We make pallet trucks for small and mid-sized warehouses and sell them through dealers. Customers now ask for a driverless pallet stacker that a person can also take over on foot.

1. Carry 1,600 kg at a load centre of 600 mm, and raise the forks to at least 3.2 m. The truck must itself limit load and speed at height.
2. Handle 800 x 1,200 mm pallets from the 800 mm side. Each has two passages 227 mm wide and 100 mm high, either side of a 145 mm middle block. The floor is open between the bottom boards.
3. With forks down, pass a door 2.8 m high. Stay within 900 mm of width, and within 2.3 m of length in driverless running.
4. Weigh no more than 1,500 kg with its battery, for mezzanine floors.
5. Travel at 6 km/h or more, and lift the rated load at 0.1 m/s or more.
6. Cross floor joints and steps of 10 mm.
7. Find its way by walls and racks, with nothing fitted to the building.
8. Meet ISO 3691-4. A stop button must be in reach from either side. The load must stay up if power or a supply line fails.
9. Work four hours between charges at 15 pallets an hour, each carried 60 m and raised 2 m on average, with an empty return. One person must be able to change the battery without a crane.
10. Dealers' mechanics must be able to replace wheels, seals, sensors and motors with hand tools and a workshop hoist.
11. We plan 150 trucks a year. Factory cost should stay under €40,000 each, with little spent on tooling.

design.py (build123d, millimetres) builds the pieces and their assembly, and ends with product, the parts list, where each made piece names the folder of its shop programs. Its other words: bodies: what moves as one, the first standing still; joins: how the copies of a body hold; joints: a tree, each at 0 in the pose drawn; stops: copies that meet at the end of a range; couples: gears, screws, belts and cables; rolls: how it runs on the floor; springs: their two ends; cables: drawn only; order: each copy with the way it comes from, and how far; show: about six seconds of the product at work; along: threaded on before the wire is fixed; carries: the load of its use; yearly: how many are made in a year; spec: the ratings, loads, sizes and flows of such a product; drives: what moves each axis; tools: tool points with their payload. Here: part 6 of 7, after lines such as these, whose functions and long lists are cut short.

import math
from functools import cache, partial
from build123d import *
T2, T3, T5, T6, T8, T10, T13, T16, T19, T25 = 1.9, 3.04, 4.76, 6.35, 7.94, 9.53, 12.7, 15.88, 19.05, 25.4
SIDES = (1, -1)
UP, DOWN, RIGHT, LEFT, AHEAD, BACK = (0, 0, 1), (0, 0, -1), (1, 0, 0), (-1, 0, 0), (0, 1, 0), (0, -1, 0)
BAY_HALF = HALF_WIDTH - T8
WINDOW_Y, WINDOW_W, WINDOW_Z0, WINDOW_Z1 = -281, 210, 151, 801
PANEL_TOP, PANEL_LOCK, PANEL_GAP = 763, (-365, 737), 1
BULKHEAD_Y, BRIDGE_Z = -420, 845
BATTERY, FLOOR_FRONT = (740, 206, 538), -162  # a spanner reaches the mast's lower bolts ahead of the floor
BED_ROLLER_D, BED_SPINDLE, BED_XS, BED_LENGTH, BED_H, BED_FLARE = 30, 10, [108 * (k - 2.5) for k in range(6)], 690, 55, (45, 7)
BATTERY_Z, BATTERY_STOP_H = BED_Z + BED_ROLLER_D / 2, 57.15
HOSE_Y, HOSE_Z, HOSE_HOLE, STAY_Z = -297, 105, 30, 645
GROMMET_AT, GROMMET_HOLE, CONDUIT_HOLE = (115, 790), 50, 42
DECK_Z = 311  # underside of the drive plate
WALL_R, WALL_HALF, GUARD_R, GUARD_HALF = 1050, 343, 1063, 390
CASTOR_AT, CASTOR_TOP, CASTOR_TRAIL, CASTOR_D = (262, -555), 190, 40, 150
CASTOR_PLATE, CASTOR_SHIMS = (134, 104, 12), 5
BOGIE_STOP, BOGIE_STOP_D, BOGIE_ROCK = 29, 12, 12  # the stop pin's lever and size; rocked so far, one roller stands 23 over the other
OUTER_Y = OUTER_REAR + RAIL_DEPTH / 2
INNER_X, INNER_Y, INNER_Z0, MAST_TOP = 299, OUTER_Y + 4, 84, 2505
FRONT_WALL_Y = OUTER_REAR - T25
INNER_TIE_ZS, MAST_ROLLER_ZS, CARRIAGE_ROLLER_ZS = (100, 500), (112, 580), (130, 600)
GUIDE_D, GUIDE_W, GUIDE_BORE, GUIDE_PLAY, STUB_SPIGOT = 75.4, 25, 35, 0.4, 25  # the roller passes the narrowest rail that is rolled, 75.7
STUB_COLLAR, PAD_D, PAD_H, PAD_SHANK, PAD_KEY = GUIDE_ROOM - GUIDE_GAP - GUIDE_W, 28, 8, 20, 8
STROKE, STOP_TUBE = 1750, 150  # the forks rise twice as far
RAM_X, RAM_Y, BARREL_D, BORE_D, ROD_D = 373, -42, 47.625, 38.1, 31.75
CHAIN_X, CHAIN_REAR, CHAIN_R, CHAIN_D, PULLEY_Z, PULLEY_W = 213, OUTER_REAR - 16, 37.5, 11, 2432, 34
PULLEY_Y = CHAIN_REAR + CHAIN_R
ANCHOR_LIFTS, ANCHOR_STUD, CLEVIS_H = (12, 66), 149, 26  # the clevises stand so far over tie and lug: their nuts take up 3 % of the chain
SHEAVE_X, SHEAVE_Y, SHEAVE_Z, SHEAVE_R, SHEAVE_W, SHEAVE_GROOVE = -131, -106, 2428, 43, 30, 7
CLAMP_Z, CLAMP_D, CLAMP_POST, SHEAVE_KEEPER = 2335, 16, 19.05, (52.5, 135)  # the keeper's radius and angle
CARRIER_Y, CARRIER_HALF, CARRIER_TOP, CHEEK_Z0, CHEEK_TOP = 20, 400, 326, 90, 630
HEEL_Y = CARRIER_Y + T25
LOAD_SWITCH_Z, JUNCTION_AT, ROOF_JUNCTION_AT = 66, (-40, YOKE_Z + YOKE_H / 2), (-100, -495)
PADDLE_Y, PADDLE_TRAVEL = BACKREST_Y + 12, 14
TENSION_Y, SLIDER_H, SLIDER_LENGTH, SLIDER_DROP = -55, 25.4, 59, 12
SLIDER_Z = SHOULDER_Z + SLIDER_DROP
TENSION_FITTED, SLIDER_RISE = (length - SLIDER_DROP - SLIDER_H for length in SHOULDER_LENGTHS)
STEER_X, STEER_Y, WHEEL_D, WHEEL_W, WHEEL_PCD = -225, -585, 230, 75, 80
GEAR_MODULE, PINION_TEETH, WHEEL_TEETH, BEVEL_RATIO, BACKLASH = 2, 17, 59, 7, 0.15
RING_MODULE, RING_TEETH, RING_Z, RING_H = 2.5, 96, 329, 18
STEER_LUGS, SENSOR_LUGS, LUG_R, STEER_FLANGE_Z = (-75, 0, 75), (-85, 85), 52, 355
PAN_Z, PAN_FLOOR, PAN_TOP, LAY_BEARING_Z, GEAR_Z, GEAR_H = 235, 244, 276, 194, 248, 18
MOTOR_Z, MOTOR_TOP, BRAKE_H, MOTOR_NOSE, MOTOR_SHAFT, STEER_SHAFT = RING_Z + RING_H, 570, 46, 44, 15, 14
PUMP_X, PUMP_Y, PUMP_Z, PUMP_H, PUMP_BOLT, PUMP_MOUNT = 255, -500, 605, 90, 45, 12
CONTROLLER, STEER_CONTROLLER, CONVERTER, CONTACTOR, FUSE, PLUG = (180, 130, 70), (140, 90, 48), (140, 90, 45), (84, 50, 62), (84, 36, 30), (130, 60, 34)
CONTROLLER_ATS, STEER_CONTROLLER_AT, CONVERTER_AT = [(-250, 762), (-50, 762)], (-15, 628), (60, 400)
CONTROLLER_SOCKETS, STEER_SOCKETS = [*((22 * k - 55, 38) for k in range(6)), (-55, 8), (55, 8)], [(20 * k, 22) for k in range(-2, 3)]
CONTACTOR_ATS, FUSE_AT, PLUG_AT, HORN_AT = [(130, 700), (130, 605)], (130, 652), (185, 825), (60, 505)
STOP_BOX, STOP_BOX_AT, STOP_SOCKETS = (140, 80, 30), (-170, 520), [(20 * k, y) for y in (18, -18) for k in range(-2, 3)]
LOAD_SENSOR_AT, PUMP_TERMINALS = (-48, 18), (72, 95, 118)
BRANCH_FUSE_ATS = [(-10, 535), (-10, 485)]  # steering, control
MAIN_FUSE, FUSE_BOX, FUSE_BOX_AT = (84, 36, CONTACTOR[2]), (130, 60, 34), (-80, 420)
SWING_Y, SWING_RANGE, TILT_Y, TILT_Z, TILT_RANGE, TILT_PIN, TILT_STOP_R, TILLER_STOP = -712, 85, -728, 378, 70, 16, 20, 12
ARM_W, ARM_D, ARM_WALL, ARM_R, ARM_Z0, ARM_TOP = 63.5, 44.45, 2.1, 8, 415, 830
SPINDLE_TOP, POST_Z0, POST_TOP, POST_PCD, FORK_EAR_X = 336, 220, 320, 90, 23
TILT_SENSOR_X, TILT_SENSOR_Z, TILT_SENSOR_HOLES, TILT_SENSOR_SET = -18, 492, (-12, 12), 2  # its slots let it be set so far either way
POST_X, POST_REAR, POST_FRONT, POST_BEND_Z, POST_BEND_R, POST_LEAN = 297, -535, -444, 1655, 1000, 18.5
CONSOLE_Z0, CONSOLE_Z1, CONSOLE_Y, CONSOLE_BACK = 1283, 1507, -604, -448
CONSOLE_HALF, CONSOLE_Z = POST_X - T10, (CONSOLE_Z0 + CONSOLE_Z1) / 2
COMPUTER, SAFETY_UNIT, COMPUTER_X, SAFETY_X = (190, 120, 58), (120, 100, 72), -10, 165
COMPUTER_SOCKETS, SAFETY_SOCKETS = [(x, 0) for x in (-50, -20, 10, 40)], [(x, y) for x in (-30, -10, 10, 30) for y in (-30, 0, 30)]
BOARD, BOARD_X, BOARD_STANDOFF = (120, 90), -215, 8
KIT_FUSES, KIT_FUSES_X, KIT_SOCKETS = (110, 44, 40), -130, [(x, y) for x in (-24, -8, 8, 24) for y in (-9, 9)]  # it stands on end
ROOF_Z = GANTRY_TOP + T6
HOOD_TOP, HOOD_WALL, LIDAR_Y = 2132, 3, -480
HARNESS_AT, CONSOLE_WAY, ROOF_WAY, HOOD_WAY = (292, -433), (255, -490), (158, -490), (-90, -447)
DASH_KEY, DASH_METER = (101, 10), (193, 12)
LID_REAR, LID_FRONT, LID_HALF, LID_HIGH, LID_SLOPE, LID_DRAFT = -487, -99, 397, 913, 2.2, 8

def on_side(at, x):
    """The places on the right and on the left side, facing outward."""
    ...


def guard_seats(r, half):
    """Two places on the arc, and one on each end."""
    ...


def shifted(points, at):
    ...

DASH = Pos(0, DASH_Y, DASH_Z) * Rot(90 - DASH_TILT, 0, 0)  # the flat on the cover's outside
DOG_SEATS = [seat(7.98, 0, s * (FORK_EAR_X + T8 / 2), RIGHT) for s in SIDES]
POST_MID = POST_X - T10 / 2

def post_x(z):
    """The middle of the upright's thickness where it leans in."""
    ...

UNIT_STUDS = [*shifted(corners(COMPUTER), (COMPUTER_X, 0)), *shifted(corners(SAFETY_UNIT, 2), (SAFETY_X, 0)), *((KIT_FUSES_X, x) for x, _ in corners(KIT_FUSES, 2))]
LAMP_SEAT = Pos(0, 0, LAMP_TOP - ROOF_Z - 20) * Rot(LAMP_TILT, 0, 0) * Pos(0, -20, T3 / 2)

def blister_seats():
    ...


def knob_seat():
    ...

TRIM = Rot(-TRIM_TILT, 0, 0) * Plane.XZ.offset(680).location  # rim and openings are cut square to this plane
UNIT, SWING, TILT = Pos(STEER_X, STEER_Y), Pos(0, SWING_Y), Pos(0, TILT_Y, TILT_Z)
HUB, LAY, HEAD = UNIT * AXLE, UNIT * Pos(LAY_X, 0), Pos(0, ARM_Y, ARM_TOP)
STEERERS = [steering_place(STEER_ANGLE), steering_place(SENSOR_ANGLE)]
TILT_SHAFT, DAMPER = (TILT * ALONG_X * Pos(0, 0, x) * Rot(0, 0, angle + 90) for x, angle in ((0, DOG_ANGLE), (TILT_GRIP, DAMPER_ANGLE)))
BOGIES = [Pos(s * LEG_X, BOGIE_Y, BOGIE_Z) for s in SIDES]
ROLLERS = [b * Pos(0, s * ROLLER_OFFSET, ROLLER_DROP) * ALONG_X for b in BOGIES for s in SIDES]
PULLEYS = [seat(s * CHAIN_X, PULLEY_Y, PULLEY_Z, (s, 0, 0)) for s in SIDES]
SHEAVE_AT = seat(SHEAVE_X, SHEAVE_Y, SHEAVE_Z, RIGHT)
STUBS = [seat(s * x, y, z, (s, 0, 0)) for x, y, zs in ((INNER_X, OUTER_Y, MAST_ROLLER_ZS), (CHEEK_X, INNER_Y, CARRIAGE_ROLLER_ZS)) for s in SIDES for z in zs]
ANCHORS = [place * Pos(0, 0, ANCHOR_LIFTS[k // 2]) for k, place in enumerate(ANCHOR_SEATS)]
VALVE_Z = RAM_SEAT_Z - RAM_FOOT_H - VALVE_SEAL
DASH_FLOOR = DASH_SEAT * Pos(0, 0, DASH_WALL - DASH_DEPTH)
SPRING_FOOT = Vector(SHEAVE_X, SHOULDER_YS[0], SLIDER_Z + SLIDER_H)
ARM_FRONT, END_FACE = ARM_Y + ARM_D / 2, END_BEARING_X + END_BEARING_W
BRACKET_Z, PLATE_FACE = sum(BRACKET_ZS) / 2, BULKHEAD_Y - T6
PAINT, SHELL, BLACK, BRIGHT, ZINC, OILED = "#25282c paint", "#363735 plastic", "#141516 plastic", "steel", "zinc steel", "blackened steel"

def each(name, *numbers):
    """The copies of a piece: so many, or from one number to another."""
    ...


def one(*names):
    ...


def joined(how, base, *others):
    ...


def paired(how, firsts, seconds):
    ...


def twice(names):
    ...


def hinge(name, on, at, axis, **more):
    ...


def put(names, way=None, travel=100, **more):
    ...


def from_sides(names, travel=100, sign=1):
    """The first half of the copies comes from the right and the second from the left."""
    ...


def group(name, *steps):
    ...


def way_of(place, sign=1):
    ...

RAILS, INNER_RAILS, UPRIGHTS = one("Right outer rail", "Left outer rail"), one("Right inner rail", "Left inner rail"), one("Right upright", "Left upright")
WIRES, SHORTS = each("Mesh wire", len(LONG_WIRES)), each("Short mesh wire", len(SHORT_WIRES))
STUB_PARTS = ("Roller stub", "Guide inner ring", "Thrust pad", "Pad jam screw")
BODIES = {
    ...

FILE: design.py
    "drive unit": [*one("Gear housing", "Gear lid", "Steering stop pin", "Breather", "Gear cover", "Cover O-ring", "Shaft seal", "Wheel bearing cup", "End bearing cup", "Pinion bearing cup", "Pinion circlip", "Slewing inner ring", "Ring gear", "Traction stator", "Motor O-ring", "Brake body", "Encoder body"),
                   *each("Lid screw", 6), *each("Lid dowel", 2), *each("Diamond pin", 2), *each("Gear cover screw", 6), *each("Oil plug", 2), *each("Plug washer", 2), *each("Bearing shim", 3), *each("Ring gear screw", 6), *each("Motor screw", 6), *each("Brake screw", 3), *each("Encoder screw", 2)],
    "drive wheel": [*one("Wheel shaft", "Drive wheel", "Wheel bearing cone", "End bearing cone", "End washer", "End screw", "Crown key", "Crown shim", "Crown wheel"), *each("Wheel bolt", 5)],
    "lay shaft": one("Bevel pinion", "Pinion bearing cone", "Gear key", "Gear wheel", "Pinion nut"),
    "traction rotor": one("Traction rotor", "Motor pinion", "Brake disc", "Encoder hub"),
    "steering pinion": one("Steering motor shaft", "Steering pinion", "Pinion washer", "Pinion screw"),
    "sensor pinion": ["Steering sensor shaft-1", "Steering pinion-2", "Pinion washer-2", "Pinion screw-2"],
    "inner mast": [*INNER_RAILS, *one("Head plate", "Inner top tie", "Wire end", "Mast flag", "Flag tongue", "Sheave lug", "Sheave inner ring", "Sheave spacer", "Sheave bolt", "Sheave keeper"), *(c for name in (*STUB_PARTS, "Head gusset", "Pulley lug", "Pulley spacer") for c in each(name, 4)),
                   *(c for name in ("Inner tie", "Flag screw", "Tongue screw", "Piston", "Piston seal", "Stop tube", "Wear band", "Piston rod", "Rod bolt", "Pulley inner ring", "Pulley pin", "Pulley clip") for c in each(name, 2))],
    "right pulley": ["Chain pulley-1", "Pulley outer ring-1"],
    "left pulley": ["Chain pulley-2", "Pulley outer ring-2"],
    "sheave": one("Cable sheave", "Sheave outer ring"),
    "carriage": [*one("Fork carrier", "Carriage tie", "Carriage clamp post", "Spring screw", "Slider stop", "Tension spring", "Junction box", "Load switch", "Backrest", "Camera shelf", "Camera", "Scanner cradle", "Load scanner", "Load scanner window"), *(c for name in STUB_PARTS for c in each(name, 5, 8)), *each("Fork bar", 4), *each("Cradle screw", 4),
                 *each("Backrest spacer", 6), *each("Backrest bolt", 6), *each("Chain anchor", 3, 4), *each("Anchor nut", 3, 4), *each("Anchor nut", 7, 8), *each("Anchor top nut", 3, 4), *(c for name in ("Carriage cheek", "Chain lug", "Fork", "Fork heel", "Fork toe", "Toe sensor", "Sensor nut", "Load switch screw", "Junction screw", "Camera screw") for c in each(name, 2))],
    "tiller fork": [*one("Spindle", "Swing lug", "Stop collar", "Collar screw", "Swing magnet", "Tilt pin", "Damper rotor", "Spring sleeve", "Tiller spring"), *each("Tilt set screw", 2), *each("Spindle inner ring", 2), *each("Fork ear", 2)],
    "tiller": [*one("Tiller arm", "Tilt damper", "Tilt sensor", "Pivot cover", "Pivot cover nut", "Pivot cover screw", "Tiller head", "Tiller grip", "Belly switch"), *(c for name in ("Arm ear", "Tilt bush", "Tilt stop", "Throttle wing", "Head screw", "Tilt sensor screw", "Damper screw") for c in each(name, 2))],
    "castor fork": one("Castor fork"),
    "castor wheel": one("Castor wheel"),
    **{f"bogie {k}": [c for name in ("Bogie plate", "Roller axle", "Roller sleeve") for c in each(name, 2 * k - 1, 2 * k)] for k in (1, 2)},
    **{f"roller {k}": [f"Load roller-{k}"] for k in range(1, 5)},
    **{f"guide {k}": [f"Guide roller-{k}"] for k in range(1, 9)},
    **{f"lock {k}": [f"{name}-{k}" for name in ("Lock plug", "Lock cam", "Cam screw")] for k in (1, 2)},
    "load paddle": one("Load paddle"),
    "tensioner": ["Tension slider-1", "Cable clamp-2", "Clamp screw-2"],
}
JOINS = [  # welds are MAG fillets in a jig, but for those named otherwise
    *joined("weld", "Bulkhead-1", *each("Battery side", 2), *each("Drive side", 2), *each("Leg", 2), *one("Battery floor", "Drive plate", "Bridge", "Rear battery stay")),
    *joined("weld", "Front wall-1", *each("Battery side", 2), *each("Leg", 2), "Battery stay-1"),
    *joined("weld", "Battery floor-1", *each("Battery side", 2), *each("Battery guide", 2)),
    *(join for k in (1, 2) for join in joined("weld", f"Leg web-{k}", f"Leg-{k}", *one("Battery floor", "Bulkhead", "Front wall"))),
    *paired("weld", each("Panel keeper", 4), twice(each("Battery side", 2))),
    *joined("weld", "Drive plate-1", *each("Drive side", 2), *one("Rear wall", "Castor stool", "Gear guard", "Slewing pad")),
    *joined("weld", "Bridge-1", *each("Drive side", 2), *each("Cover tab", 2)),
    *joined("weld", "Rear wall-1", *each("Wall tie", 2), *each("Skirt lug", 4)),
    *paired("weld", each("Wall tie", 2), each("Drive side", 2)),
    *paired("weld", each("Leg cheek", 4), twice(each("Leg", 2))),
    *paired("weld", each("Leg cheek", 4), twice(each("Leg nose", 2))),
    *joined("weld", "Skirt deck-1", "Skirt-1", *each("Scanner cheek", 2)),  # stitched, 40 in every 120
    *joined("weld", "Scanner shelf-1", *each("Scanner cheek", 2)),
    *paired("press", [*each("Cover nut", 2), *one("Harness bush", "Pivot cover nut")], [*each("Cover tab", 2), *one("Bridge", "Tiller arm")]),
    *joined("press", "Drive plate-1", *each("Swing stop", 2), *one("Slewing dowel", "Slewing diamond pin")),
    *(join for k in (1, 3) for plate in each("Bogie plate", k, k + 1) for join in joined("press", plate, *each("Roller axle", k, k + 1))),
    *paired("press", each("Bogie stop", 4), each("Leg cheek", 4)),
    *joined("press", "Gear housing-1", *one("Lid dowel", "Diamond pin", "Shaft seal", "Wheel bearing cup")),
    *joined("press", "Gear lid-1", "Lid dowel-2", "Diamond pin-2"),
    ["Gear wheel-1", "Bevel pinion-1", "press"],  # it and the crown wheel are shrunk on warm, so that their keys don't hammer
    *joined("press", "Wheel shaft-1", *one("Wheel bearing cone", "End bearing cone", "Crown wheel")),
    *joined("press", "Traction rotor-1", *one("Motor pinion", "Encoder hub", "Brake disc")),
    *paired("press", one("Steering stop pin", "Pinion bearing cone"), one("Gear lid", "Bevel pinion")),
    *joined("rests", "Battery floor-1", *each("Battery panel", 2)),
    *(join for roller in each("Battery roller", len(BED_XS)) for join in (["Battery-1", roller, "rests"], *([roller, guide, "rests"] for guide in each("Battery guide", 2)))),
    *joined("rests", "Battery side-1", "Battery lid-1"), *joined("rests", "Battery side-2", "Battery lid-1"),  # it lifts off, located by the uprights, and has no hinge
    *(join for rail in RAILS for join in joined("weld", rail, *each("Mast tie", 2), *one("Upper tie", "Top tie"))),
    *(join for name in ("Ram seat", "Ram strap") for join in paired("weld", each(name, 2), RAILS)),  # the seats are bevelled and welded through
    *paired("weld", one("Mast clamp post", "Carriage clamp post"), one("Top tie", "Carriage tie")),
    ["Lifting eye-1", "Top tie-1", "weld"],
    *(join for name in ("Ram base", "Ram head") for join in paired("weld", each(name, 2), each("Cylinder barrel", 2))),
    *paired("press", each("Wiper", 2), each("Gland", 2)),
    *paired("rests", each("Stop tube", 2), each("Piston", 2)),
    *(join for rail in INNER_RAILS for join in joined("weld", rail, *each("Inner tie", 2), *one("Inner top tie", "Head plate"))),
    *paired("weld", each("Head gusset", 4), twice(INNER_RAILS)),
    *joined("weld", "Head plate-1", *each("Head gusset", 4), *each("Pulley lug", 4), "Sheave lug-1"),
    *paired("weld", each("Roller stub", 8), twice(INNER_RAILS + each("Carriage cheek", 2))),
    *paired("press", each("Guide inner ring", 8), each("Roller stub", 8)),
    *paired("press", [*each("Pulley outer ring", 2), "Sheave outer ring-1"], [*each("Chain pulley", 2), "Cable sheave-1"]),
    *paired("snap", [*each("Pulley clip", 2), "Service plug-1"], [*each("Pulley pin", 2), "Console-1"]),
    *joined("weld", "Mesh edge-1", *WIRES, *SHORTS), *joined("weld", "Mesh edge-2", *WIRES, "Switch mesh wire-1"),  # resistance welds
    *(join for strip in each("Mesh strip", 2) for join in joined("weld", strip, *each("Mesh rod", 8), *each("Mesh edge", 2))),
    *joined("weld", "Fork carrier-1", *each("Carriage cheek", 2), *each("Chain lug", 2), *each("Fork", 2), *each("Fork bar", 4), *each("Fork heel", 2)),
    *paired("weld", each("Fork heel", 2) + each("Fork bar", 4), each("Fork", 2) + twice(each("Fork heel", 2))),
    *joined("weld", "Carriage tie-1", *each("Carriage cheek", 2)),
    *paired("weld", each("Chain lug", 2) + each("Fork toe", 2) + each("Fork bar", 4), each("Carriage cheek", 2) + each("Fork", 2) + twice(each("Fork", 2))),
    *joined("weld", "Backrest-1", *one("Camera shelf", "Scanner cradle"), *each("Backrest spacer", 6)),
    *joined("press", "Tiller post-1", *each("Spindle outer ring", 2)),
    *joined("weld", "Spindle-1", *each("Fork ear", 2), "Swing lug-1"),
    ["Swing magnet-1", "Stop collar-1", "glue"],
    *joined("weld", "Tiller arm-1", *each("Arm ear", 2)),
    *(join for name in ("Tilt bush", "Tilt stop") for join in paired("press", each(name, 2), each("Arm ear", 2))),
    *(join for post in UPRIGHTS for join in joined("weld", post, *one("Console", "Roof plate"))),
    ["Gantry brace-1", "Roof plate-1", "weld"],
    *paired("weld", each("Button plate", 3), UPRIGHTS + UPRIGHTS[:1]),
    *joined("press", "Console back-1", *each("Standoff", 4), *each("Computer stud", len(UNIT_STUDS))),
    *joined("press", "Console-1", *each("Screen stud", 4), *each("Console nut", 6)),
    *joined("glue", "Rear cover-1", "Dashboard-1", *each("Cover tongue", 2)),
]
JOINTS = [
    hinge("steering", "chassis", UNIT * Pos(0, 0, DECK_Z), UP, moves="drive unit", range=[-90, 90]),
    hinge("traction", "drive unit", HUB, LEFT, moves="drive wheel"),
    hinge("lay shaft", "drive unit", LAY * Pos(0, 0, GEAR_Z), UP),
    hinge("traction rotor", "drive unit", UNIT * Pos(0, 0, MOTOR_Z), UP),
    hinge("steering pinion", "chassis", STEERERS[0] * Pos(0, 0, STEER_FLANGE_Z), UP),
    hinge("sensor pinion", "chassis", STEERERS[1] * Pos(0, 0, STEER_FLANGE_Z), UP),
    {"name": "lift", "type": "slide", "on": "chassis", "moves": "inner mast", "at": [0, OUTER_Y, MAST_ROLLER_ZS[1]], "axis": list(UP), "range": [0, STROKE]},
    {"name": "carriage", "type": "slide", "on": "inner mast", "moves": "carriage", "at": [0, INNER_Y, CARRIAGE_ROLLER_ZS[1]], "axis": list(UP), "range": [0, STROKE]},
    hinge("right pulley", "inner mast", PULLEYS[0], RIGHT),
    hinge("left pulley", "inner mast", PULLEYS[1], RIGHT),
    hinge("sheave", "inner mast", SHEAVE_AT, RIGHT),
    *(hinge(f"guide {k + 1}", "inner mast" if k < 4 else "carriage", at * Pos(0, 0, STUB_COLLAR + GUIDE_W / 2), RIGHT) for k, at in enumerate(STUBS)),
    {"name": "load paddle", "type": "slide", "on": "carriage", "moves": "load paddle", "at": [0, HEEL_Y + FUSE[2], LOAD_SWITCH_Z], "axis": list(AHEAD), "range": [-PADDLE_TRAVEL, 0], "holds_by": "load"},
    {"name": "tensioner", "type": "slide", "on": "carriage", "moves": "tensioner", "at": list(SPRING_FOOT), "axis": list(UP), "range": [-SLIDER_DROP, SLIDER_RISE], "holds_by": "load"},  # the cables pull it up against its spring
    *(hinge(f"lock {k + 1}", "chassis", at, RIGHT, holds_by=[f"Lock plug-{k + 1}", f"Panel lock-{k + 1}"]) for k, at in enumerate(on_side(PANEL_LOCK, BAY_HALF))),
    # The steering is electric, and the wheel is at full lock with the tiller on its stop
    hinge("tiller swing", "chassis", SWING * Pos(0, 0, POST_TOP), UP, moves="tiller fork", range=[-SWING_RANGE, SWING_RANGE], holds_by="hand"),
    hinge("tiller tilt", "tiller fork", TILT, RIGHT, moves="tiller", range=[0, TILT_RANGE], holds_by="hand"),
    hinge("castor fork", "chassis", (*CASTOR_AT, CASTOR_TOP - 20), UP),
    hinge("castor wheel", "castor fork", (CASTOR_AT[0], CASTOR_AT[1] + CASTOR_TRAIL, CASTOR_D / 2), LEFT),
    *(hinge(f"bogie {k + 1}", "chassis", at, RIGHT, range=[-BOGIE_ROCK, BOGIE_ROCK], holds_by="load") for k, at in enumerate(BOGIES)),
    *(hinge(f"roller {k + 1}", f"bogie {k // 2 + 1}", at, LEFT) for k, at in enumerate(ROLLERS)),
]
STOPS = [
    {"joint": "lift", "at": 0, "between": ["Piston-1", "Ram base-1"]},
    {"joint": "lift", "at": STROKE, "between": ["Stop tube-1", "Gland-1"]},
    {"joint": "tiller swing", "at": SWING_RANGE, "between": ["Swing lug-1", "Swing stop-1"]},
    {"joint": "tiller swing", "at": -SWING_RANGE, "between": ["Swing lug-1", "Swing stop-2"]},
    *({"joint": "load paddle", "at": at, "between": ["Load paddle-1", "Load switch-1"]} for at in (-PADDLE_TRAVEL, 0)),
    {"joint": "tensioner", "at": -SLIDER_DROP, "between": ["Tension slider-1", "Carriage clamp post-1"]},
    {"joint": "tensioner", "at": SLIDER_RISE, "between": ["Tension slider-1", "Slider stop-1"]},
    *({"joint": "tiller tilt", "at": at, "between": ["Tilt stop-1", "Fork ear-1"]} for at in (0, TILT_RANGE)),
    *({"joint": f"bogie {k}", "at": s * BOGIE_ROCK, "between": [f"Bogie plate-{2 * k}", f"Bogie stop-{2 * k}"]} for k in (1, 2) for s in SIDES),
]
COUPLES = [
    {"follows": "lay shaft", "drive": "traction", "ratio": BEVEL_RATIO, "between": ["Bevel pinion-1", "Crown wheel-1"], "unit": True},
    {"follows": "traction rotor", "drive": "lay shaft", "ratio": -WHEEL_TEETH / PINION_TEETH, "between": ["Motor pinion-1", "Gear wheel-1"]},
    *({"follows": name, "drive": "steering", "ratio": -RING_TEETH / PINION_TEETH, "between": [f"Steering pinion-{k}", "Ring gear-1"]} for k, name in ((1, "steering pinion"), (2, "sensor pinion"))),
    {"follows": "carriage", "drive": "lift", "ratio": 1, "cable": True},
]


def ram_steps(k):
    return [
        group(f"piston rod {k}", put(f"Piston-{k}"), put(f"Piston rod-{k}", UP, 50), put(f"Piston seal-{k}", in_place="opened"), put(f"Wear band-{k}", in_place="wound"), put(f"Stop tube-{k}", UP, 2020)),
        group(f"gland {k}", put(f"Gland-{k}"), put(f"Wiper-{k}", UP, 20)),
        group(f"ram {k}", put(f"Cylinder barrel-{k}"), put(f"Ram base-{k}", DOWN, 40), put(f"Ram head-{k}", UP, 40), put(f"@piston rod {k}", UP, 2000), put(f"@gland {k}", UP, 120)),
    ]


def pulley_steps(k):
    return [group(f"pulley {k}", put(f"Chain pulley-{k}"), put([f"Pulley inner ring-{k}", f"Pulley outer ring-{k}"], way_of(PULLEYS[k - 1]), 30), put(f"Pulley spacer-{2 * k - 1}", way_of(PULLEYS[k - 1]), 20), put(f"Pulley spacer-{2 * k}", way_of(PULLEYS[k - 1], -1), 20))]


def bogie_steps(k):
    a, b = 2 * k - 1, 2 * k
    return [
        group(f"bogie {k}", put(f"Bogie plate-{a}"), put(each("Roller axle", a, b), LEFT, 20), *(put([f"Roller sleeve-{n}", f"Load roller-{n}"], LEFT) for n in (a, b)), put(f"Bogie plate-{b}", LEFT, 20)),
        put(f"@bogie {k}", UP), put(f"Bogie pin-{k}", RIGHT, 135), *from_sides(each("Bogie stop", a, b), 30), put(each("Bogie set screw", a, b), UP, 30),
    ]


def guide_steps(first, last, travel):
    steps = from_sides(each("Roller stub", first, last), travel)
    for s, pair in zip(SIDES, ((first, first + 1), (last - 1, last))):
        steps += [put(each("Guide inner ring", *pair) + each("Guide roller", *pair), (s, 0, 0), travel), put(each("Thrust pad", *pair), (s, 0, 0), travel), put(each("Pad jam screw", *pair), (-s, 0, 0), 40)]
    return steps


def anchor_steps(first, last):
    return [*(step for k in (first, last) for step in (group(f"anchor {k}", put(f"Chain anchor-{k}"), put(f"Anchor top nut-{k}", DOWN, 140)), put(f"@anchor {k}", UP, 140))),
            put(each("Anchor nut", first, last), DOWN), put(each("Anchor nut", first + 4, last + 4), DOWN)]


def panel_steps(k, s):
    return [group(f"panel {k}", put(f"Battery panel-{k}"), put([f"Panel lock-{k}", f"Lock plug-{k}"], (s, 0, 0), 30), put(f"Lock nut-{k}", (-s, 0, 0), 30)),
            put(f"@panel {k}", path=[[0, 0, 9], [s * 60, 0, 0]]), put(f"Lock cam-{k}", path=[[-s * 15, 0, 0], [0, 0, 150]]), put(f"Cam screw-{k}", (-s, 0, 0), 20)]


def button_steps(way, block, *fronts):
    return [*(put(front, way, 50) for front in fronts), put(block, [-v for v in way], 30)]


DASH_OUT = way_of(DASH)
ORDER = [
    # Chassis weldment
    put("Bulkhead"), put(each("Leg", 2), AHEAD), put(each("Leg web", 2), UP), put("Battery floor", UP, 750), put(each("Battery guide", 2), UP, 750), put("Rear battery stay", AHEAD), put("Front wall", UP, 900), put("Battery stay", UP, 250), put("Drive plate", BACK), put("Gear guard", UP), put("Slewing pad", DOWN, 320), put("Castor stool", DOWN, 320), put("Bridge", UP),
    group("cover tabs 1", put("Cover tab-1"), put("Cover nut-1", way_of(DASH, -1), 10)), group("cover tabs 2", put("Cover tab-2"), put("Cover nut-2", way_of(DASH, -1), 10)), put("@cover tabs 1", BACK), put("@cover tabs 2", BACK),
    put("Rear wall", BACK, 200), *from_sides(each("Wall tie", 2)), *from_sides(each("Drive side", 2)), *from_sides(each("Battery side", 2)), put(each("Skirt lug", 4), BACK),
    put(each("Panel keeper", 4), UP, 150), put(each("Leg cheek", 4), AHEAD), put(each("Leg nose", 2), UP),
    # Load wheels
    *bogie_steps(1), *bogie_steps(2),
    # Mast: it goes on while the battery bay is empty, so that a spanner reaches its lower bolts ahead of the floor
    *ram_steps(1), *ram_steps(2), *pulley_steps(1), *pulley_steps(2),
    group("sheave", put("Cable sheave"), put(one("Sheave inner ring", "Sheave outer ring"), RIGHT, 30), put("Sheave spacer", LEFT, 20)),
    group("backrest", put("Backrest"), put("Camera shelf", UP), put([*each("Backrest spacer", 6), "Scanner cradle-1"], BACK), put("Camera", UP), put(each("Camera screw", 2), DOWN, 20), put(one("Load scanner", "Load scanner window"), BACK, 150), *from_sides(each("Cradle screw", 4), 20)),
    group("carriage", put("Fork carrier"), put(each("Carriage cheek", 2), BACK), put("Carriage tie", AHEAD), put("Carriage clamp post", BACK), put(each("Chain lug", 2), BACK), put(each("Fork bar", 4), AHEAD), put(each("Fork", 2), UP, 620), put(each("Fork heel", 2), UP, 620), put(each("Fork toe", 2), DOWN),
          *guide_steps(5, 8, 160), *anchor_steps(3, 4), put("Tension slider", BACK), put("Tension spring", BACK), put(one("Spring screw", "Slider stop"), UP, 150), put("Cable clamp-2", BACK), put("Clamp screw-2", BACK),
          put(each("Toe sensor", 2), AHEAD, 60), put(each("Sensor nut", 2), path=[[0, -55, 0], [0, 0, -60]]), put(one("Load switch", "Load paddle"), AHEAD), put(each("Load switch screw", 2), AHEAD), put("Junction box-1", BACK), put(each("Junction screw", 2), BACK), put("@backrest", AHEAD, 200), put(each("Backrest bolt", 6), BACK)),
    group("inner mast", put("Head plate"), put(INNER_RAILS, DOWN), put([*each("Pulley lug", 4), "Sheave lug-1"], DOWN), put([*each("Inner tie", 2), "Inner top tie-1"], BACK), *from_sides(each("Head gusset", 4), 120), *guide_steps(1, 4, 120),
          *(step for k in (1, 2) for step in (put(f"@pulley {k}", BACK, 200), put(f"Pulley pin-{k}", way_of(PULLEYS[k - 1], -1), 70), put(f"Pulley clip-{k}", BACK, 150))),
          put("@sheave", RIGHT, 40), put("Sheave bolt", RIGHT, 50), put("Sheave keeper", path=[[-47, 0, 0], [0, -100, 0]]), put("Mast flag", RIGHT), put(each("Flag screw", 2), RIGHT), put("Flag tongue", RIGHT), put(each("Tongue screw", 2), RIGHT), put("Wire end", DOWN, 20),
          put("@carriage", path=[[0, 0, -620], [0, 200, 0]])),
    group("mesh", put([*each("Mesh edge", 2), *each("Mesh rod", 8)]), put(each("Mesh strip", 2), BACK), put([*WIRES, *SHORTS, "Switch mesh wire-1"], BACK)),
    group("mast", put("Top tie"), put(RAILS, AHEAD), put([*each("Mast tie", 2), "Upper tie-1"], BACK), put("Lifting eye", UP), put("Mast clamp post", BACK), *from_sides(each("Ram seat", 2)), *from_sides(each("Ram strap", 2)),
          put("@ram 1", UP, 2000), put("@ram 2", UP, 2000), *(put(c, in_place="opened") for c in each("Foot circlip", 2)), put(each("Valve seal", 2), DOWN, 400), put(each("Burst valve", 2), DOWN, 400),
          *from_sides(each("Ram jaw", 2)), *from_sides(each("Jaw screw", 4)), *from_sides(each("Strap screw", 2), 20), *anchor_steps(1, 2), put("Tie screw", BACK),
          put("@inner mast", UP, 2500), put(each("Rod bolt", 2), UP, 60), put("Cable clamp-1", BACK), put("Clamp screw-1", BACK), put("@mesh", BACK), put(each("Mesh washer", 5), BACK), put(one("Type plate", "Mast switch", "Height sensor"), BACK), put([*each("Mesh screw", 10), *each("Type plate screw", 2), *each("Mast sensor screw", 3)], BACK)),
    put("@mast", UP, 900), *(put(each(name, 4), path=[[0, -60, 0], [0, 0, -150]]) for name in ("Bolt sleeve", "Mast lock washer", "Mast bolt")), *(put(each(name, 5, 8), path=[[0, -80, 0], [0, 0, 120]]) for name in ("Bolt sleeve", "Mast lock washer", "Mast bolt")),
    *from_sides(each("Ram guard", 2)), *from_sides(each("Ram guard screw", 6), 60),  # once the hoses are on
    # Castor
    *(put(shim, DOWN, 210) for shim in each("Castor shim", CASTOR_SHIMS)[::-1]), put(one("Castor plate", "Castor fork", "Castor wheel"), DOWN, 200), put(each("Castor screw", 4), DOWN, 200),
    # Controllers and power pack
    *(put(c, in_place="opened") for c in (*one("Grommet", "Deck grommet"), *each("Bulkhead grommet", 2), *each("Web grommet", 2), *each("Wall grommet", 2))), put("Harness bush", UP, 20), put("Heat plate", BACK, 400), put(each("Heat plate screw", 4), BACK, 400),
    put([*each("Motor controller", 2), *each("Contactor", 2), *one("Steering controller", "Converter", "Stop junction", "Main fuse", "Steering fuse", "Control fuse", "Branch fuse box", "Horn")], BACK, 400), put(each("Unit screw", 27), BACK, 400),
    put("Battery plug", path=[[0, -20, 0], [0, 0, 100]]), put(each("Unit screw", 28, 29), path=[[0, -45, 0], [0, 0, 100]]),
    put(each("Pump mount", 2), BACK, 400), put(one("Valve block", "Pump motor", "Oil tank"), BACK, 400), put(each("Pump bolt", 2), path=[[0, 80, 0], [0, 0, 300]]), put("Load sensor", BACK),
    # Drive unit
    group("lay shaft", put("Bevel pinion"), put(one("Pinion bearing cone", "Pinion bearing cup"), UP)),
    group("gear cover", put("Gear cover"), put("Cover O-ring", in_place="opened"), put("Bearing shim-1", LEFT, 20), put("Plug washer-1", RIGHT, 30), put("Oil plug-1", RIGHT, 30)),
    group("gearbox", put("Gear housing"), put("Shaft seal", RIGHT, 150), put(one("Wheel bearing cone", "Wheel bearing cup"), RIGHT, 150), put("Wheel shaft", LEFT, 180), put("Crown shim", RIGHT, 120), put("Crown key", path=[[0, 0, -8], [110, 0, 0]]), put("Crown wheel", RIGHT, 120),
          put("Bearing shim-2", UP), put("@lay shaft", UP, 130), put("Bearing shim-3", UP, 50), put("Pinion circlip", in_place="opened"), put("Gear key", path=[[8, 0, 0], [0, 0, 60]]), put("Gear wheel", UP, 50), put("Pinion nut", UP, 20),
          put(one("End bearing cone", "End bearing cup"), RIGHT, 60), put("End washer", RIGHT, 50), put("End screw", RIGHT, 60), put("@gear cover", RIGHT, 60), put(each("Gear cover screw", 6), RIGHT, 60),
          put(one("Lid dowel", "Diamond pin"), UP, 30), put("Gear lid", UP, 30), put(each("Lid screw", 6), UP, 40), put(["Lid dowel-2", "Diamond pin-2", *one("Steering stop pin", "Breather")], UP, 30), put("Plug washer-2", RIGHT, 30), put("Oil plug-2", RIGHT, 30), put("Drive wheel", LEFT), put(each("Wheel bolt", 5), LEFT)),
    put(one("Slewing dowel", "Slewing diamond pin"), DOWN, 320), put(one("Slewing inner ring", "Slewing outer ring"), DOWN, 320), put(each("Slewing screw", 8), path=[[0, 0, 70], [0, -350, 0]]), put(each("Steering stop", 2), DOWN, 320), put("@gearbox", DOWN, 320),
    put("Ring gear", path=[[0, 0, 20], [0, -350, 0]]), put(each("Ring gear screw", 6), UP, 80),
    group("traction motor", put(one("Traction stator", "Traction rotor")), put("Motor O-ring", in_place="opened"), put("Motor pinion", DOWN, 30), put(one("Brake body", "Brake disc"), UP, 80), put(each("Brake screw", 3), UP, 80),
          put(one("Encoder body", "Encoder hub"), UP, 40), put(each("Encoder screw", 2), UP, 50)),
    group("steering sensor", put(one("Steering sensor", "Steering sensor shaft")), put("Steering pinion-2", DOWN, 30), put("Pinion washer-2", DOWN, 20), put("Pinion screw-2", DOWN, 20)),
    group("steering motor", put(one("Steering motor", "Steering motor shaft")), put("Steering pinion-1", DOWN, 30), put("Pinion washer-1", DOWN, 20), put("Pinion screw-1", DOWN, 20)),
    put(each("Motor spacer", 5), path=[[0, 0, 40], [0, -400, 0]]), put("@steering sensor", path=[[0, 0, 40], [60, -60, 0], [0, -300, 0]]), put("@steering motor", path=[[0, 0, 40], [0, -300, 0]]),
    *(put(f"Steering motor screw-{k + 1}", path=[[0, 0, 85], *way, [0, -400, 0]]) for k, way in enumerate(([], [[10, 0, 0]], [[70, 0, 0]], [[0, 0, 30]], []))),
    put("@traction motor", path=[[0, 0, 110], [0, -350, 0]]), put(each("Motor screw", 6), path=[[0, 0, 326], [0, -400, 0]]),
    group("tiller post", put("Tiller post"), put(["Spindle inner ring-1", "Spindle outer ring-1"], DOWN, 20), put(["Spindle inner ring-2", "Spindle outer ring-2"], UP, 20), put("Swing sensor", DOWN, 20), put(each("Swing sensor screw", 2), DOWN, 30)),
    put(each("Swing stop", 2), UP, 30), put("@tiller post", DOWN, 330), put(each("Post screw", 4), DOWN, 330),
    # Gantry
    group("console back", put("Console back"), put([*each("Standoff", 4), *each("Computer stud", len(UNIT_STUDS))], AHEAD, 20), put(one("Computer", "Safety controller", "Kit fuse box", "Relay board"), BACK), put([*each("Computer nut", len(UNIT_STUDS)), *each("Board screw", 4)], BACK)),
    group("hood", put(one("Lidar", "Lidar window")), put("Hood", DOWN), put(each("Lidar post", 4), DOWN, 130), put("Hood grommet", in_place="opened")),
    group("lamps", put("Lamp bracket"), put(one("Spot lamp", "Spot lens"), UP), put("Lamp screw-1", way_of(LAMP_SEAT, -1), 20), put("Line lamp", BACK), put("Lamp screw-2", AHEAD, 40)),
    group("gantry", put("Console"), put(each("Console nut", 6), BACK, 10), *from_sides(UPRIGHTS), put(["Button plate-1", "Button plate-3"], RIGHT, 20), put(["Button plate-2", "Upright screw-1"], LEFT, 20), put("Roof plate", UP), put("Gantry brace", UP), *(put(c, in_place="opened") for c in (*each("Console grommet", 3), "Roof grommet-1")), put("Service plug", DOWN, 20),
          put(each("Screen stud", 4), BACK, 30), put("Touchscreen", AHEAD, 200), put(each("Screen nut", 4), AHEAD, 200),
          *button_steps(RIGHT, "Contact block-1", "Stop collar plate-1", "Stop button-1"), *button_steps(LEFT, "Contact block-2", "Stop collar plate-2", "Stop button-2"), *button_steps(RIGHT, "Contact block-3", "Reset button"),
          put("@console back", AHEAD), put(each("Console screw", 6), AHEAD, 30), put(["Junction box-2", "Radio-1"], UP), put([*each("Junction screw", 3, 4), *each("Radio screw", 2)], UP), put("@lamps", UP), put(each("Lamp bracket screw", 2), UP, 20)),
    put("@gantry", path=[[0, -15, 0], [0, 0, 25], [0, -700, 0]]), put(each("Gantry washer", 4), UP, 40), put(each("Gantry bolt", 4), UP, 40), put("Brace screw", BACK, 40), put("@hood", UP, 150), put(each("Lidar screw", 4), DOWN, 30),
    # Battery, covers and tiller
    *(put(f"Battery roller-{k + 1}", path=[[0, 0, 60], [330 - x, 0, 0], [0, 0, 750]]) for k, x in enumerate(BED_XS)),
    put("Battery stop-2", LEFT), put(each("Battery stop screw", 3, 4), UP, 80), put("Battery", RIGHT, 800), put("Battery stop-1", RIGHT), put(each("Battery stop screw", 2), UP, 80),
    *panel_steps(1, 1), *panel_steps(2, -1),
    put("Battery lid", path=[[900, 0, 0]], turn={"at": [0, LID_FRONT, 900], "axis": list(LEFT), "angle": 36}),
    group("rear cover", put("Rear cover"), put(each("Cover tongue", 2), AHEAD, 30), put("Dashboard", DASH_OUT, 50), *button_steps(DASH_OUT, "Key contact block", "Key switch"), put("Battery meter", DASH_OUT, 50), put("Meter ring", way_of(DASH, -1), 30),
          *button_steps(way_of(knob_seat()), "Contact block-4", "Body stop button"), put("Inspection plate", way_of(TRIM, -1), 250), *(put(f"Inspection screw-{k + 1}", way_of(place), 30) for k, place in enumerate(blister_seats()))),
    put("@rear cover", BACK, 400), put(each("Cover washer", 2), DASH_OUT, 30), put(each("Cover screw", 2), DASH_OUT, 30),
    group("tiller arm", put("Tiller arm"), *from_sides(each("Arm ear", 2)), *from_sides(each("Tilt bush", 2), 30), put("Pivot cover nut", path=[[0, -10, 0], [0, 0, -60]])),
    group("tiller", put("Spindle"), put(each("Fork ear", 2), UP), put("Swing lug", AHEAD), put(one("Tiller spring", "Spring sleeve"), UP), put("@tiller arm", UP, 130), put("Tilt pin", LEFT), put(each("Tilt set screw", 2), way_of(TILT_SHAFT * DOG_SEATS[0]), 30),
          *from_sides(each("Tilt stop", 2), 30), put(one("Tilt damper", "Damper rotor"), RIGHT, 30), put(each("Damper screw", 2), RIGHT, 30),
          put("Pivot cover", UP, 520), put("Pivot cover screw", AHEAD, 30), put("Tilt sensor", UP, 430), put(each("Tilt sensor screw", 2), AHEAD, 20), put([*one("Tiller head", "Tiller grip", "Belly switch"), *each("Throttle wing", 2)], UP, 70), put(each("Head screw", 2), AHEAD, 30)),
    put("@tiller", path=[[0, 0, 140], [0, -300, 0]]), group("collar", put("Stop collar"), put("Swing magnet", UP, 20)), put("@collar", DOWN, 260), put("Collar screw", BACK),
    # Skirt and guard
    group("skirt", put("Skirt"), put("Skirt deck", UP), put(each("Scanner cheek", 2), AHEAD, 200), put("Scanner shelf", DOWN), put("Floor scanner", UP, 200), put(each("Scanner screw", 4), DOWN, 40)),
    put("@skirt", BACK, 250), put(each("Skirt screw", 4), UP, 30), *from_sides(each("Skirt end screw", 2), 30),
    put(each("Guard spacer", 2), BACK), *from_sides(each("Guard end spacer", 2)), put("Guard", BACK, 200),
    *(put(f"Guard screw-{k + 1}", way_of(place), 40) for k, place in enumerate(guard_seats(GUARD_R, GUARD_HALF)[:2])), *from_sides(each("Guard end screw", 2), 60),
]


def cable(d, finish, *bends):
    """A cable through the corners (x, y, z), on the chassis until a name among them says another body; its bends have a radius of 3.3 d."""
    body, points = "chassis", []
    for bend in bends:
        if isinstance(bend, str):
            body = bend
        else:
            points.append((body, Vector(bend)))
    ways = [(b - a).normalized() for (_, a), (_, b) in zip(points, points[1:])]
    through = []
    for (body, p), u, v in zip(points, ways[:1] + ways, ways + ways[-1:]):
        lead = 3.3 * d * math.tan(math.radians(u.get_angle(v)) / 2)
        through += [[body, [round(c, 1) for c in at], [round(c, 3) for c in way]] for at, way in ([(p - u * lead, u), (p + v * lead, v)] if lead > 0.1 else [(p, u)])]
    return {"d": d, "finish": finish, "through": through}


def over_pulley(d, finish, x, y, z, r, before, after):
    """A strand that comes up from the chassis, goes over a pulley of the inner mast and down to the carriage."""
    turn_points = [["inner mast", [x, y - r * c, z + r * s], [0, s, c]] for c, s in ((1, 0), (0.707, 0.707), (0, 1), (-0.707, 0.707), (-1, 0))]
    return {"d": d, "finish": finish, "through": cable(d, finish, *before)["through"] + turn_points + cable(d, finish, "carriage", *after)["through"]}


def stud(at, size, y, count, k):
    """The tip of a cased unit's terminal."""
    return Vector(at[0] + (k - (count - 1) / 2) * 26, y - size[2] - 8, at[1] - size[1] / 2 + 18)


def plugged(at, sockets, y, k, lead):
    """A point so far before a unit's socket, and the socket."""
    x, z = shifted(sockets, at)[k]
    return [(x, y - lead, z), (x, y, z)]


def out(point, y):
    return Vector(point.X, y, point.Z)


def jumper(d, finish, a, b, y, dz=0):
    """From stud to stud, standing out to y; dz takes it past others."""
    return cable(d, finish, a, out(a, y) + (0, 0, dz), out(b, y) + (0, 0, dz), b)


RED, RUBBER, ORANGE, GREEN = "#b02018 plastic", "black rubber", "#d06818 plastic", "#4f9a3a plastic"
TRACTION_STUDS, PUMP_STUDS = ([stud(at, CONTROLLER, PLATE_FACE, 5, k) for k in range(5)] for at in CONTROLLER_ATS)
STEER_STUDS = [stud(STEER_CONTROLLER_AT, STEER_CONTROLLER, PLATE_FACE, 3, k) for k in range(3)]
PLUG_STUDS = [stud(PLUG_AT, PLUG, FRONT_WALL_Y - T10, 4, k) for k in range(4)]
FUSE_STUDS, CONVERTER_STUDS = ([stud(at, size, y, 2, k) for k in range(2)] for at, size, y in ((FUSE_AT, MAIN_FUSE, BULKHEAD_Y), (CONVERTER_AT, CONVERTER, BULKHEAD_Y)))
FIRST_STUDS, SECOND_STUDS = ([stud(at, CONTACTOR, BULKHEAD_Y, 2, k) for k in range(2)] for at in CONTACTOR_ATS)
MINUS, PLUS = 3, 4  # on both motor controllers, after the three phases
STEER_FUSE_STUDS, CONTROL_FUSE_STUDS = ([stud(at, FUSE, BULKHEAD_Y, 2, k) for k in range(2)] for at in BRANCH_FUSE_ATS)
KEY_FEED, STOP_FEED, CONVERTER_FEED, BOX_SUPPLY = (stud(FUSE_BOX_AT, FUSE_BOX, BULKHEAD_Y, 4, k) for k in range(4))
POLE_X, POLE_Y, POLE_Z = 5.5 * (BATTERY[0] - 14) / 12, WINDOW_Y - 55, BATTERY_Z + BATTERY[2] + 8
SOCKET_Y, STEER_SOCKET_Y = PLATE_FACE - CONTROLLER[2], PLATE_FACE - STEER_CONTROLLER[2]
COMPUTER_Y, SAFETY_Y, BOARD_Y = CONSOLE_BACK - COMPUTER[2], CONSOLE_BACK - SAFETY_UNIT[2], CONSOLE_BACK + T3 - BOARD_STANDOFF - 1.6
traction_socket, pump_socket = (partial(plugged, at, CONTROLLER_SOCKETS, SOCKET_Y) for at in CONTROLLER_ATS)
steer_socket, stop_socket = partial(plugged, STEER_CONTROLLER_AT, STEER_SOCKETS, STEER_SOCKET_Y), partial(plugged, STOP_BOX_AT, STOP_SOCKETS, BULKHEAD_Y - STOP_BOX[2])
computer_socket, safety_socket = partial(plugged, (COMPUTER_X, CONSOLE_Z), COMPUTER_SOCKETS, COMPUTER_Y), partial(plugged, (SAFETY_X, CONSOLE_Z), SAFETY_SOCKETS, SAFETY_Y)

kit_socket = partial(plugged, (KIT_FUSES_X, CONSOLE_Z), [(-y, x) for x, y in KIT_SOCKETS], CONSOLE_BACK - KIT_FUSES[2])
STEER_AT, SENSOR_AT = (p.position for p in STEERERS)
BUTTON_BACK, KEY_BACK = POST_X - T3 - 36, DASH_FLOOR * Pos(*DASH_KEY, -40)


def to_console(dx, dy, z):
    """Along the bulkhead, up through the bridge and into the console."""
    x, y = HARNESS_AT[0] + dx, HARNESS_AT[1] + dy
    return [(170, y, z), (x, y, z), (x, y, 1130), (270 + dx, y, 1180), (CONSOLE_WAY[0] + dx, CONSOLE_WAY[1] + dy, 1240), (CONSOLE_WAY[0] + dx, CONSOLE_WAY[1] + dy, 1300)]


def up_the_left(dx, dy):
    """From between the controllers through the bridge's window, up the left upright's front edge and into the console."""
    x, y = -HARNESS_AT[0] + dx, HARNESS_AT[1] + dy
    return [(-150 + 2 * dx, -478 + dy, 800), (-150 + 2 * dx, -478 + dy, 885), (-215, y, 885), (x, y, 885), (x, y, 1130), (-270 + dx, y, 1180), (-CONSOLE_WAY[0] + dx, CONSOLE_WAY[1] + dy, 1240), (-CONSOLE_WAY[0] + dx, CONSOLE_WAY[1] + dy, 1318 + dx)]


def to_safety(dx, k):
    """Up the left upright, over the console's units and into a socket of the safety controller."""
    lead, socket = safety_socket(k, 20)
    return [*up_the_left(dx, -2), (-CONSOLE_WAY[0] + dx, CONSOLE_WAY[1] - 2, 1472 - dx), (lead[0] - 30, lead[1], 1472 - dx), (*lead[:2], 1472 - dx), lead, socket]


def down_the_tiller(x):
    """Round the tiller's spring and through its spindle."""
    return [(x, -738, 412), (x, -760.5, 391), "tiller fork", (x, -760.5, 364.5), (x, -741.5, 345.5), (x, SWING_Y, 345.5), (x, SWING_Y, 200), "chassis", (x, SWING_Y, 174)]


def over_sheave(s):
    """From the roof's junction box to the mast's clamp, over the sheave to the tensioner, and in a slack loop to the carriage's junction box."""
    x, rear, way, box, loop_z = SHEAVE_X + s * SHEAVE_GROOVE, SHEAVE_Y - SHEAVE_R, HOOD_WAY[0] + 4 * s, JUNCTION_AT[0] - 7 * s, 450 + 7 * s
    return over_pulley(6, GREEN, x, SHEAVE_Y, SHEAVE_Z, SHEAVE_R,
                       [(way, ROOF_JUNCTION_AT[1] + 17, ROOF_Z + 12), (way, HOOD_WAY[1] + 3, ROOF_Z + 12), (way, HOOD_WAY[1] + 3, 2160), (x, rear - 20, 2230), (x, rear, 2290), (x, rear, CLAMP_Z + 10)],
                       ["tensioner", (x, TENSION_Y, SLIDER_Z + SLIDER_H), (x, TENSION_Y, SLIDER_Z), "carriage", (x, TENSION_Y, 510), (x, TENSION_Y, loop_z), (box, TENSION_Y, loop_z), (box, TENSION_Y, JUNCTION_AT[1]), (box, CARRIER_Y - FUSE[2], JUNCTION_AT[1])])


def in_slot(dy):
    """From the computer out of the console, up the slot of the right upright and through the roof."""
    y = CONSOLE_WAY[1] + dy
    return [(COMPUTER_X + 60 + dy, COMPUTER_Y, 1425 + dy), (COMPUTER_X + 60 + dy, -565, 1425 + dy), (205, -565, 1425 + dy), (CONSOLE_WAY[0] - 8, y, 1420), (CONSOLE_WAY[0], y, 1500), (CONSOLE_WAY[0], y, 1590), (POST_MID, y, 1690), (283, y, 1820), (post_x(1950), y, 1950), (ROOF_WAY[0], y, 1985), (ROOF_WAY[0], y, 2082)]


def down_the_mast(s, dx):
    """Down beside an outer rail, under the battery, through a leg's web and up through the drive plate."""
    z = HOSE_Z + 7
    return [(s * 357, -80, 930), (s * 357, -80, z), (s * 361, -100, z), (s * 361, HOSE_Y, z), (s * 55, HOSE_Y, z), (s * 55, -490, z), (75 + dx, -540, 220), (75 + dx, -540, 560), (35 + dx, -540, 775), *pump_socket(4 + (s > 0), 44)]


CONDUITS = [[*in_slot(8.5), (0, LIDAR_Y, 2082), (0, LIDAR_Y, HOOD_TOP + HOOD_WALL + 1)], [*in_slot(-8.5), (80, -532, 2090), (-60, -532, 2105), (*ROOF_JUNCTION_AT, ROOF_Z + FUSE[2])]]
# Supply rails
#   Battery, 24 V 250 Ah: 350 A plug, and behind the bulkhead, out of the charging gas, a 325 A fuse and two 400 A contactors in series by 70 mm2 to the pump controller (350 A), on to the traction controller (350 A) by 35 mm2, and through
#   a 60 A fuse to the steering controller (50 A) by 10 mm2. All motors at their ratings draw 310 A; driving off while lifting draws 520 A for seconds.
#   Control supply, 24 V through a 20 A fuse ahead of the contactors by 4 mm2 to the branch fuse box: 10 A for the converter (it draws 7), 5 A for the stop junction (4), and 5 A through the key switch
#   for the controllers' logic (2), which the CAN cables carry on from one to the next; cores of 0.75 mm2 or more. From it each controller pre-charges its capacitors before the contactors close.
#   Converter, 24 V 12.5 A isolated, turned on by the key switch, by the trunk cable to the kit fuse box: 4 A each for computer and touchscreen and for the safety controller with
#   relay board, contactor coils and floor scanner, and 2 A each for the lidar, for lamps and radio, and for the carriage's sensors; the thinnest cores, 0.25 mm2, bear 4 A.
# Drives
#   Traction motor: three 25 mm2 phases and the sensor bearing's cable from Motor controller-1, whose output switches the brake's minus (24 V 1 A) at the stop junction.
#   Pump motor: three 25 mm2 phases from Motor controller-2, whose output switches the lowering valve's minus (2 A) at the stop junction.
#   Steering motor and its encoder: one cable from the steering controller, which also reads the swing sensor and one channel of the steering sensor.
# Inputs and outputs
#   Tiller head, meter and horn: Motor controller-1. Height sensor, mast switch and load sensor: Motor controller-2, which limits height and speed by the load.
#   CAN bus: computer, up the left upright, Motor controller-1, Motor controller-2, steering controller.
#   Safety encoder, the steering sensor's second channel, floor scanner, all three stop buttons (two channels each) and the reset button: safety controller, each by its own cable.
#   Mode: two contacts of the key switch, one shut in manual and the other in driverless, and two channels each from tilt sensor and belly switch: safety controller, which alone chooses the mode.
#   Manual: the floor scanner's field is muted and the speed watched, and the brake is let off only while the tilt sensor sees its lobe. Driverless: the field is live, and a lowered tiller stops the truck.
#   Lidar: computer, by one conduit in the right upright. The other conduit feeds the roof's junction box: both lamps, the radio with its Ethernet from the computer, and two green cables over the sheave to the carriage's
#   junction box, with camera, load scanner, load switch and toe sensors.
# Stop circuit, in two channels
#   The safety controller holds the relay board's four force-guided relays, and after a stop button takes them up again only on the reset button. By the stop trunk and the stop junction, one pair feeds
#   both contactors' coils, and the other the plus of brake and lowering valve and the three controllers' enable inputs. The relays' rest contacts and the contactors' mirror contacts are read
#   back in series before each start, so that one welded contact neither defeats a stop nor stays hidden. There is no fan.
# A signal cable has several cores; its plugs, and the ties that hold it to chassis, mast and backrest, are left off
CABLES = [
    # Leaf chains and hoses
    *(over_pulley(CHAIN_D, OILED, s * CHAIN_X, PULLEY_Y, PULLEY_Z, CHAIN_R, [(a * Pos(0, 0, CLEVIS_H + z)).position for z in (0, 8)], [(b * Pos(0, 0, CLEVIS_H + z)).position for z in (36, 0)]) for s, a, b in zip(SIDES, ANCHORS, ANCHORS[2:])),
    *(cable(12, RUBBER, (PUMP_X - 89, y, PUMP_Z - 25), (90 + 8 * s, y, PUMP_Z - 25), (75 + 14 * s, -560, 400), (75 + 14 * s, -560, 250), *((s * x, y, HOSE_Z - 2) for x, y in ((63, -530), (63, HOSE_Y), (371, HOSE_Y), (371, RAM_Y))), (s * RAM_X, RAM_Y, VALVE_Z - 32))
      for s, y in zip(SIDES, (BULKHEAD_Y - PUMP_MOUNT - 110, BULKHEAD_Y - PUMP_MOUNT - 80))),
    # Power
    cable(14, RED, (POLE_X, POLE_Y, POLE_Z), (POLE_X, POLE_Y, 778), (PLUG_STUDS[3].X, -245, 778), PLUG_STUDS[3]),
    cable(14, RUBBER, (-POLE_X, POLE_Y, POLE_Z), (-POLE_X, POLE_Y, 778), (60, -290, 755), (PLUG_STUDS[2].X, -270, 755), PLUG_STUDS[2]),
    cable(14, RED, PLUG_STUDS[1], out(PLUG_STUDS[1], -230), (124, -350, GROMMET_AT[1]), (124, -575, GROMMET_AT[1]), (95, -575, FUSE_STUDS[0].Z), FUSE_STUDS[0]),
    cable(10, "copper", FUSE_STUDS[1], FIRST_STUDS[1]),
    cable(14, RUBBER, PLUG_STUDS[0], out(PLUG_STUDS[0], -230), (106, -350, GROMMET_AT[1]), (106, -500, GROMMET_AT[1]), (PUMP_STUDS[MINUS].X, -570, 745), PUMP_STUDS[MINUS]),
    jumper(14, RED, FIRST_STUDS[0], SECOND_STUDS[1], -538), jumper(14, RED, SECOND_STUDS[0], PUMP_STUDS[PLUS], -556),
    jumper(10, RED, PUMP_STUDS[PLUS], TRACTION_STUDS[PLUS], -540, -22), jumper(10, RUBBER, PUMP_STUDS[MINUS], TRACTION_STUDS[MINUS], -556, -14),
    jumper(6, RED, SECOND_STUDS[0], STEER_FUSE_STUDS[1], -512), jumper(6, RED, STEER_FUSE_STUDS[0], STEER_STUDS[2], -505), jumper(6, RUBBER, PUMP_STUDS[MINUS], STEER_STUDS[1], -526),
    jumper(4, RED, FIRST_STUDS[1], CONTROL_FUSE_STUDS[1], -505), jumper(4, RED, CONTROL_FUSE_STUDS[0], BOX_SUPPLY, -482), jumper(4, RED, CONVERTER_FEED, CONVERTER_STUDS[1], -495), jumper(4, RUBBER, STEER_STUDS[1], CONVERTER_STUDS[0], -515),
    *(cable(9, ORANGE, p, (p.X, -590, z), (55, -590, z), (112, PUMP_Y, z), (PUMP_X - 73, PUMP_Y, z)) for p, z in zip(PUMP_STUDS, (PUMP_Z + PUMP_H / 2 + z for z in PUMP_TERMINALS[::-1]))),
    *(cable(9, ORANGE, p, out(p, -580), (p.X + 20, -580, 820), "drive unit", (STEER_X + x, STEER_Y + 60, 820), (STEER_X + x, STEER_Y + 60, 690), (STEER_X + x, STEER_Y + 75, 630), (STEER_X + x, STEER_Y + 75, 553)) for p, x in zip(TRACTION_STUDS, (-20, 0, 20))),
    cable(8, ORANGE, STEER_STUDS[0], out(STEER_STUDS[0], -540), (STEER_STUDS[0].X + 5, -540, 670), (STEER_AT.X, STEER_AT.Y, 670), (STEER_AT.X, STEER_AT.Y, STEER_FLANGE_Z + 248)),
    # Stop circuit
    cable(7, RUBBER, *stop_socket(2, 30)[::-1], (-150, -483, 640), *up_the_left(0, -5), (-170, -505, 1318), (-170, -505, 1365), (-170, BOARD_Y - 10, 1365)),
    cable(4, RUBBER, *stop_socket(0, 22)[::-1], (-335, -472, 600), (-335, -472, 740), (-335, -515, 800), *traction_socket(0, 19)),
    cable(4, RUBBER, *stop_socket(3, 22)[::-1], (-132, -472, 640), (-132, -472, 740), (-132, -515, 800), *pump_socket(0, 19)),
    cable(4, RUBBER, *stop_socket(4, 22)[::-1], (-85, -480, 600), (-75, -502, 632), *steer_socket(1, 28)),
    cable(5, RUBBER, *stop_socket(1, 26)[::-1], (-180, -490, 650), (-175, -570, 760), "drive unit", (STEER_X, STEER_Y + 36, 740), (STEER_X, STEER_Y + 36, MOTOR_TOP + BRAKE_H)),
    cable(4, RUBBER, (PUMP_X, BULKHEAD_Y - PUMP_MOUNT - 150, PUMP_Z + 28), (PUMP_X, -582, 668), (48, -582, 668), (48, -486, 514), (-120, -486, 514), *stop_socket(6, 36)),
    *(cable(4, RUBBER, (x - 25, -460, z), (62 + 6 * k, -466, z), (62 + 6 * k, -478 + 6 * k, 508), (-100, -478 + 6 * k, 508), *stop_socket(7 + k, 28 - 6 * k)) for k, (x, z) in enumerate(CONTACTOR_ATS)),
    cable(4, RED, STOP_FEED, out(STOP_FEED, -480), *stop_socket(9, 30)),
    # Signals in the drive bay
    cable(5, RUBBER, *traction_socket(1, 64)[::-1], (-325, -585, 740), "drive unit", (STEER_X - 50, STEER_Y + 60, 670), (STEER_X - 50, STEER_Y + 72, 520), (STEER_X - 30, STEER_Y + 72, 520)),
    cable(5, RUBBER, *steer_socket(0, 20)[::-1], (-95, -494, 650), (-95, -440, 590), (-90, -440, 462), (SENSOR_AT.X, -440, 462), (SENSOR_AT.X, SENSOR_AT.Y, 450), (SENSOR_AT.X, SENSOR_AT.Y, STEER_FLANGE_Z + 58)),
    cable(4, RUBBER, (0, SWING_Y + 42, POST_Z0 - 6), (0, -620, POST_Z0 - 6), (58, -575, POST_Z0 - 6), (58, -575, 560), *steer_socket(4, 46)),
    cable(4, RUBBER, "tiller", (2.2, -738, ARM_TOP - 48), *down_the_tiller(2.2), (75, -582, 174), (75, -582, 560), (-140, -520, 690), (-140, -520, 800), *traction_socket(5, 24)),
    cable(4, RUBBER, "tiller", (TILT_SENSOR_X, ARM_FRONT - 12, TILT_SENSOR_Z + 20), (TILT_SENSOR_X, ARM_FRONT - 12, 560), (-2.2, -738, 560), *down_the_tiller(-2.2), (68, -585, 174), (68, -585, 556), (-146, -526, 686), (-164, -512, 770), (-164, -512, 800), *to_safety(-7, 5)[1:]),
    cable(3, RUBBER, "tiller", (TILT_SENSOR_X, ARM_FRONT - 8, TILT_SENSOR_Z + 20), (TILT_SENSOR_X, ARM_FRONT - 8, ARM_TOP - 48)),  # the belly switch's two channels
    cable(4, RUBBER, (HORN_AT[0] + 48, BULKHEAD_Y - 32, HORN_AT[1]), (HORN_AT[0] + 48, -490, HORN_AT[1]), (70, -515, 690), (-150, -535, 780), *traction_socket(4, 39)),
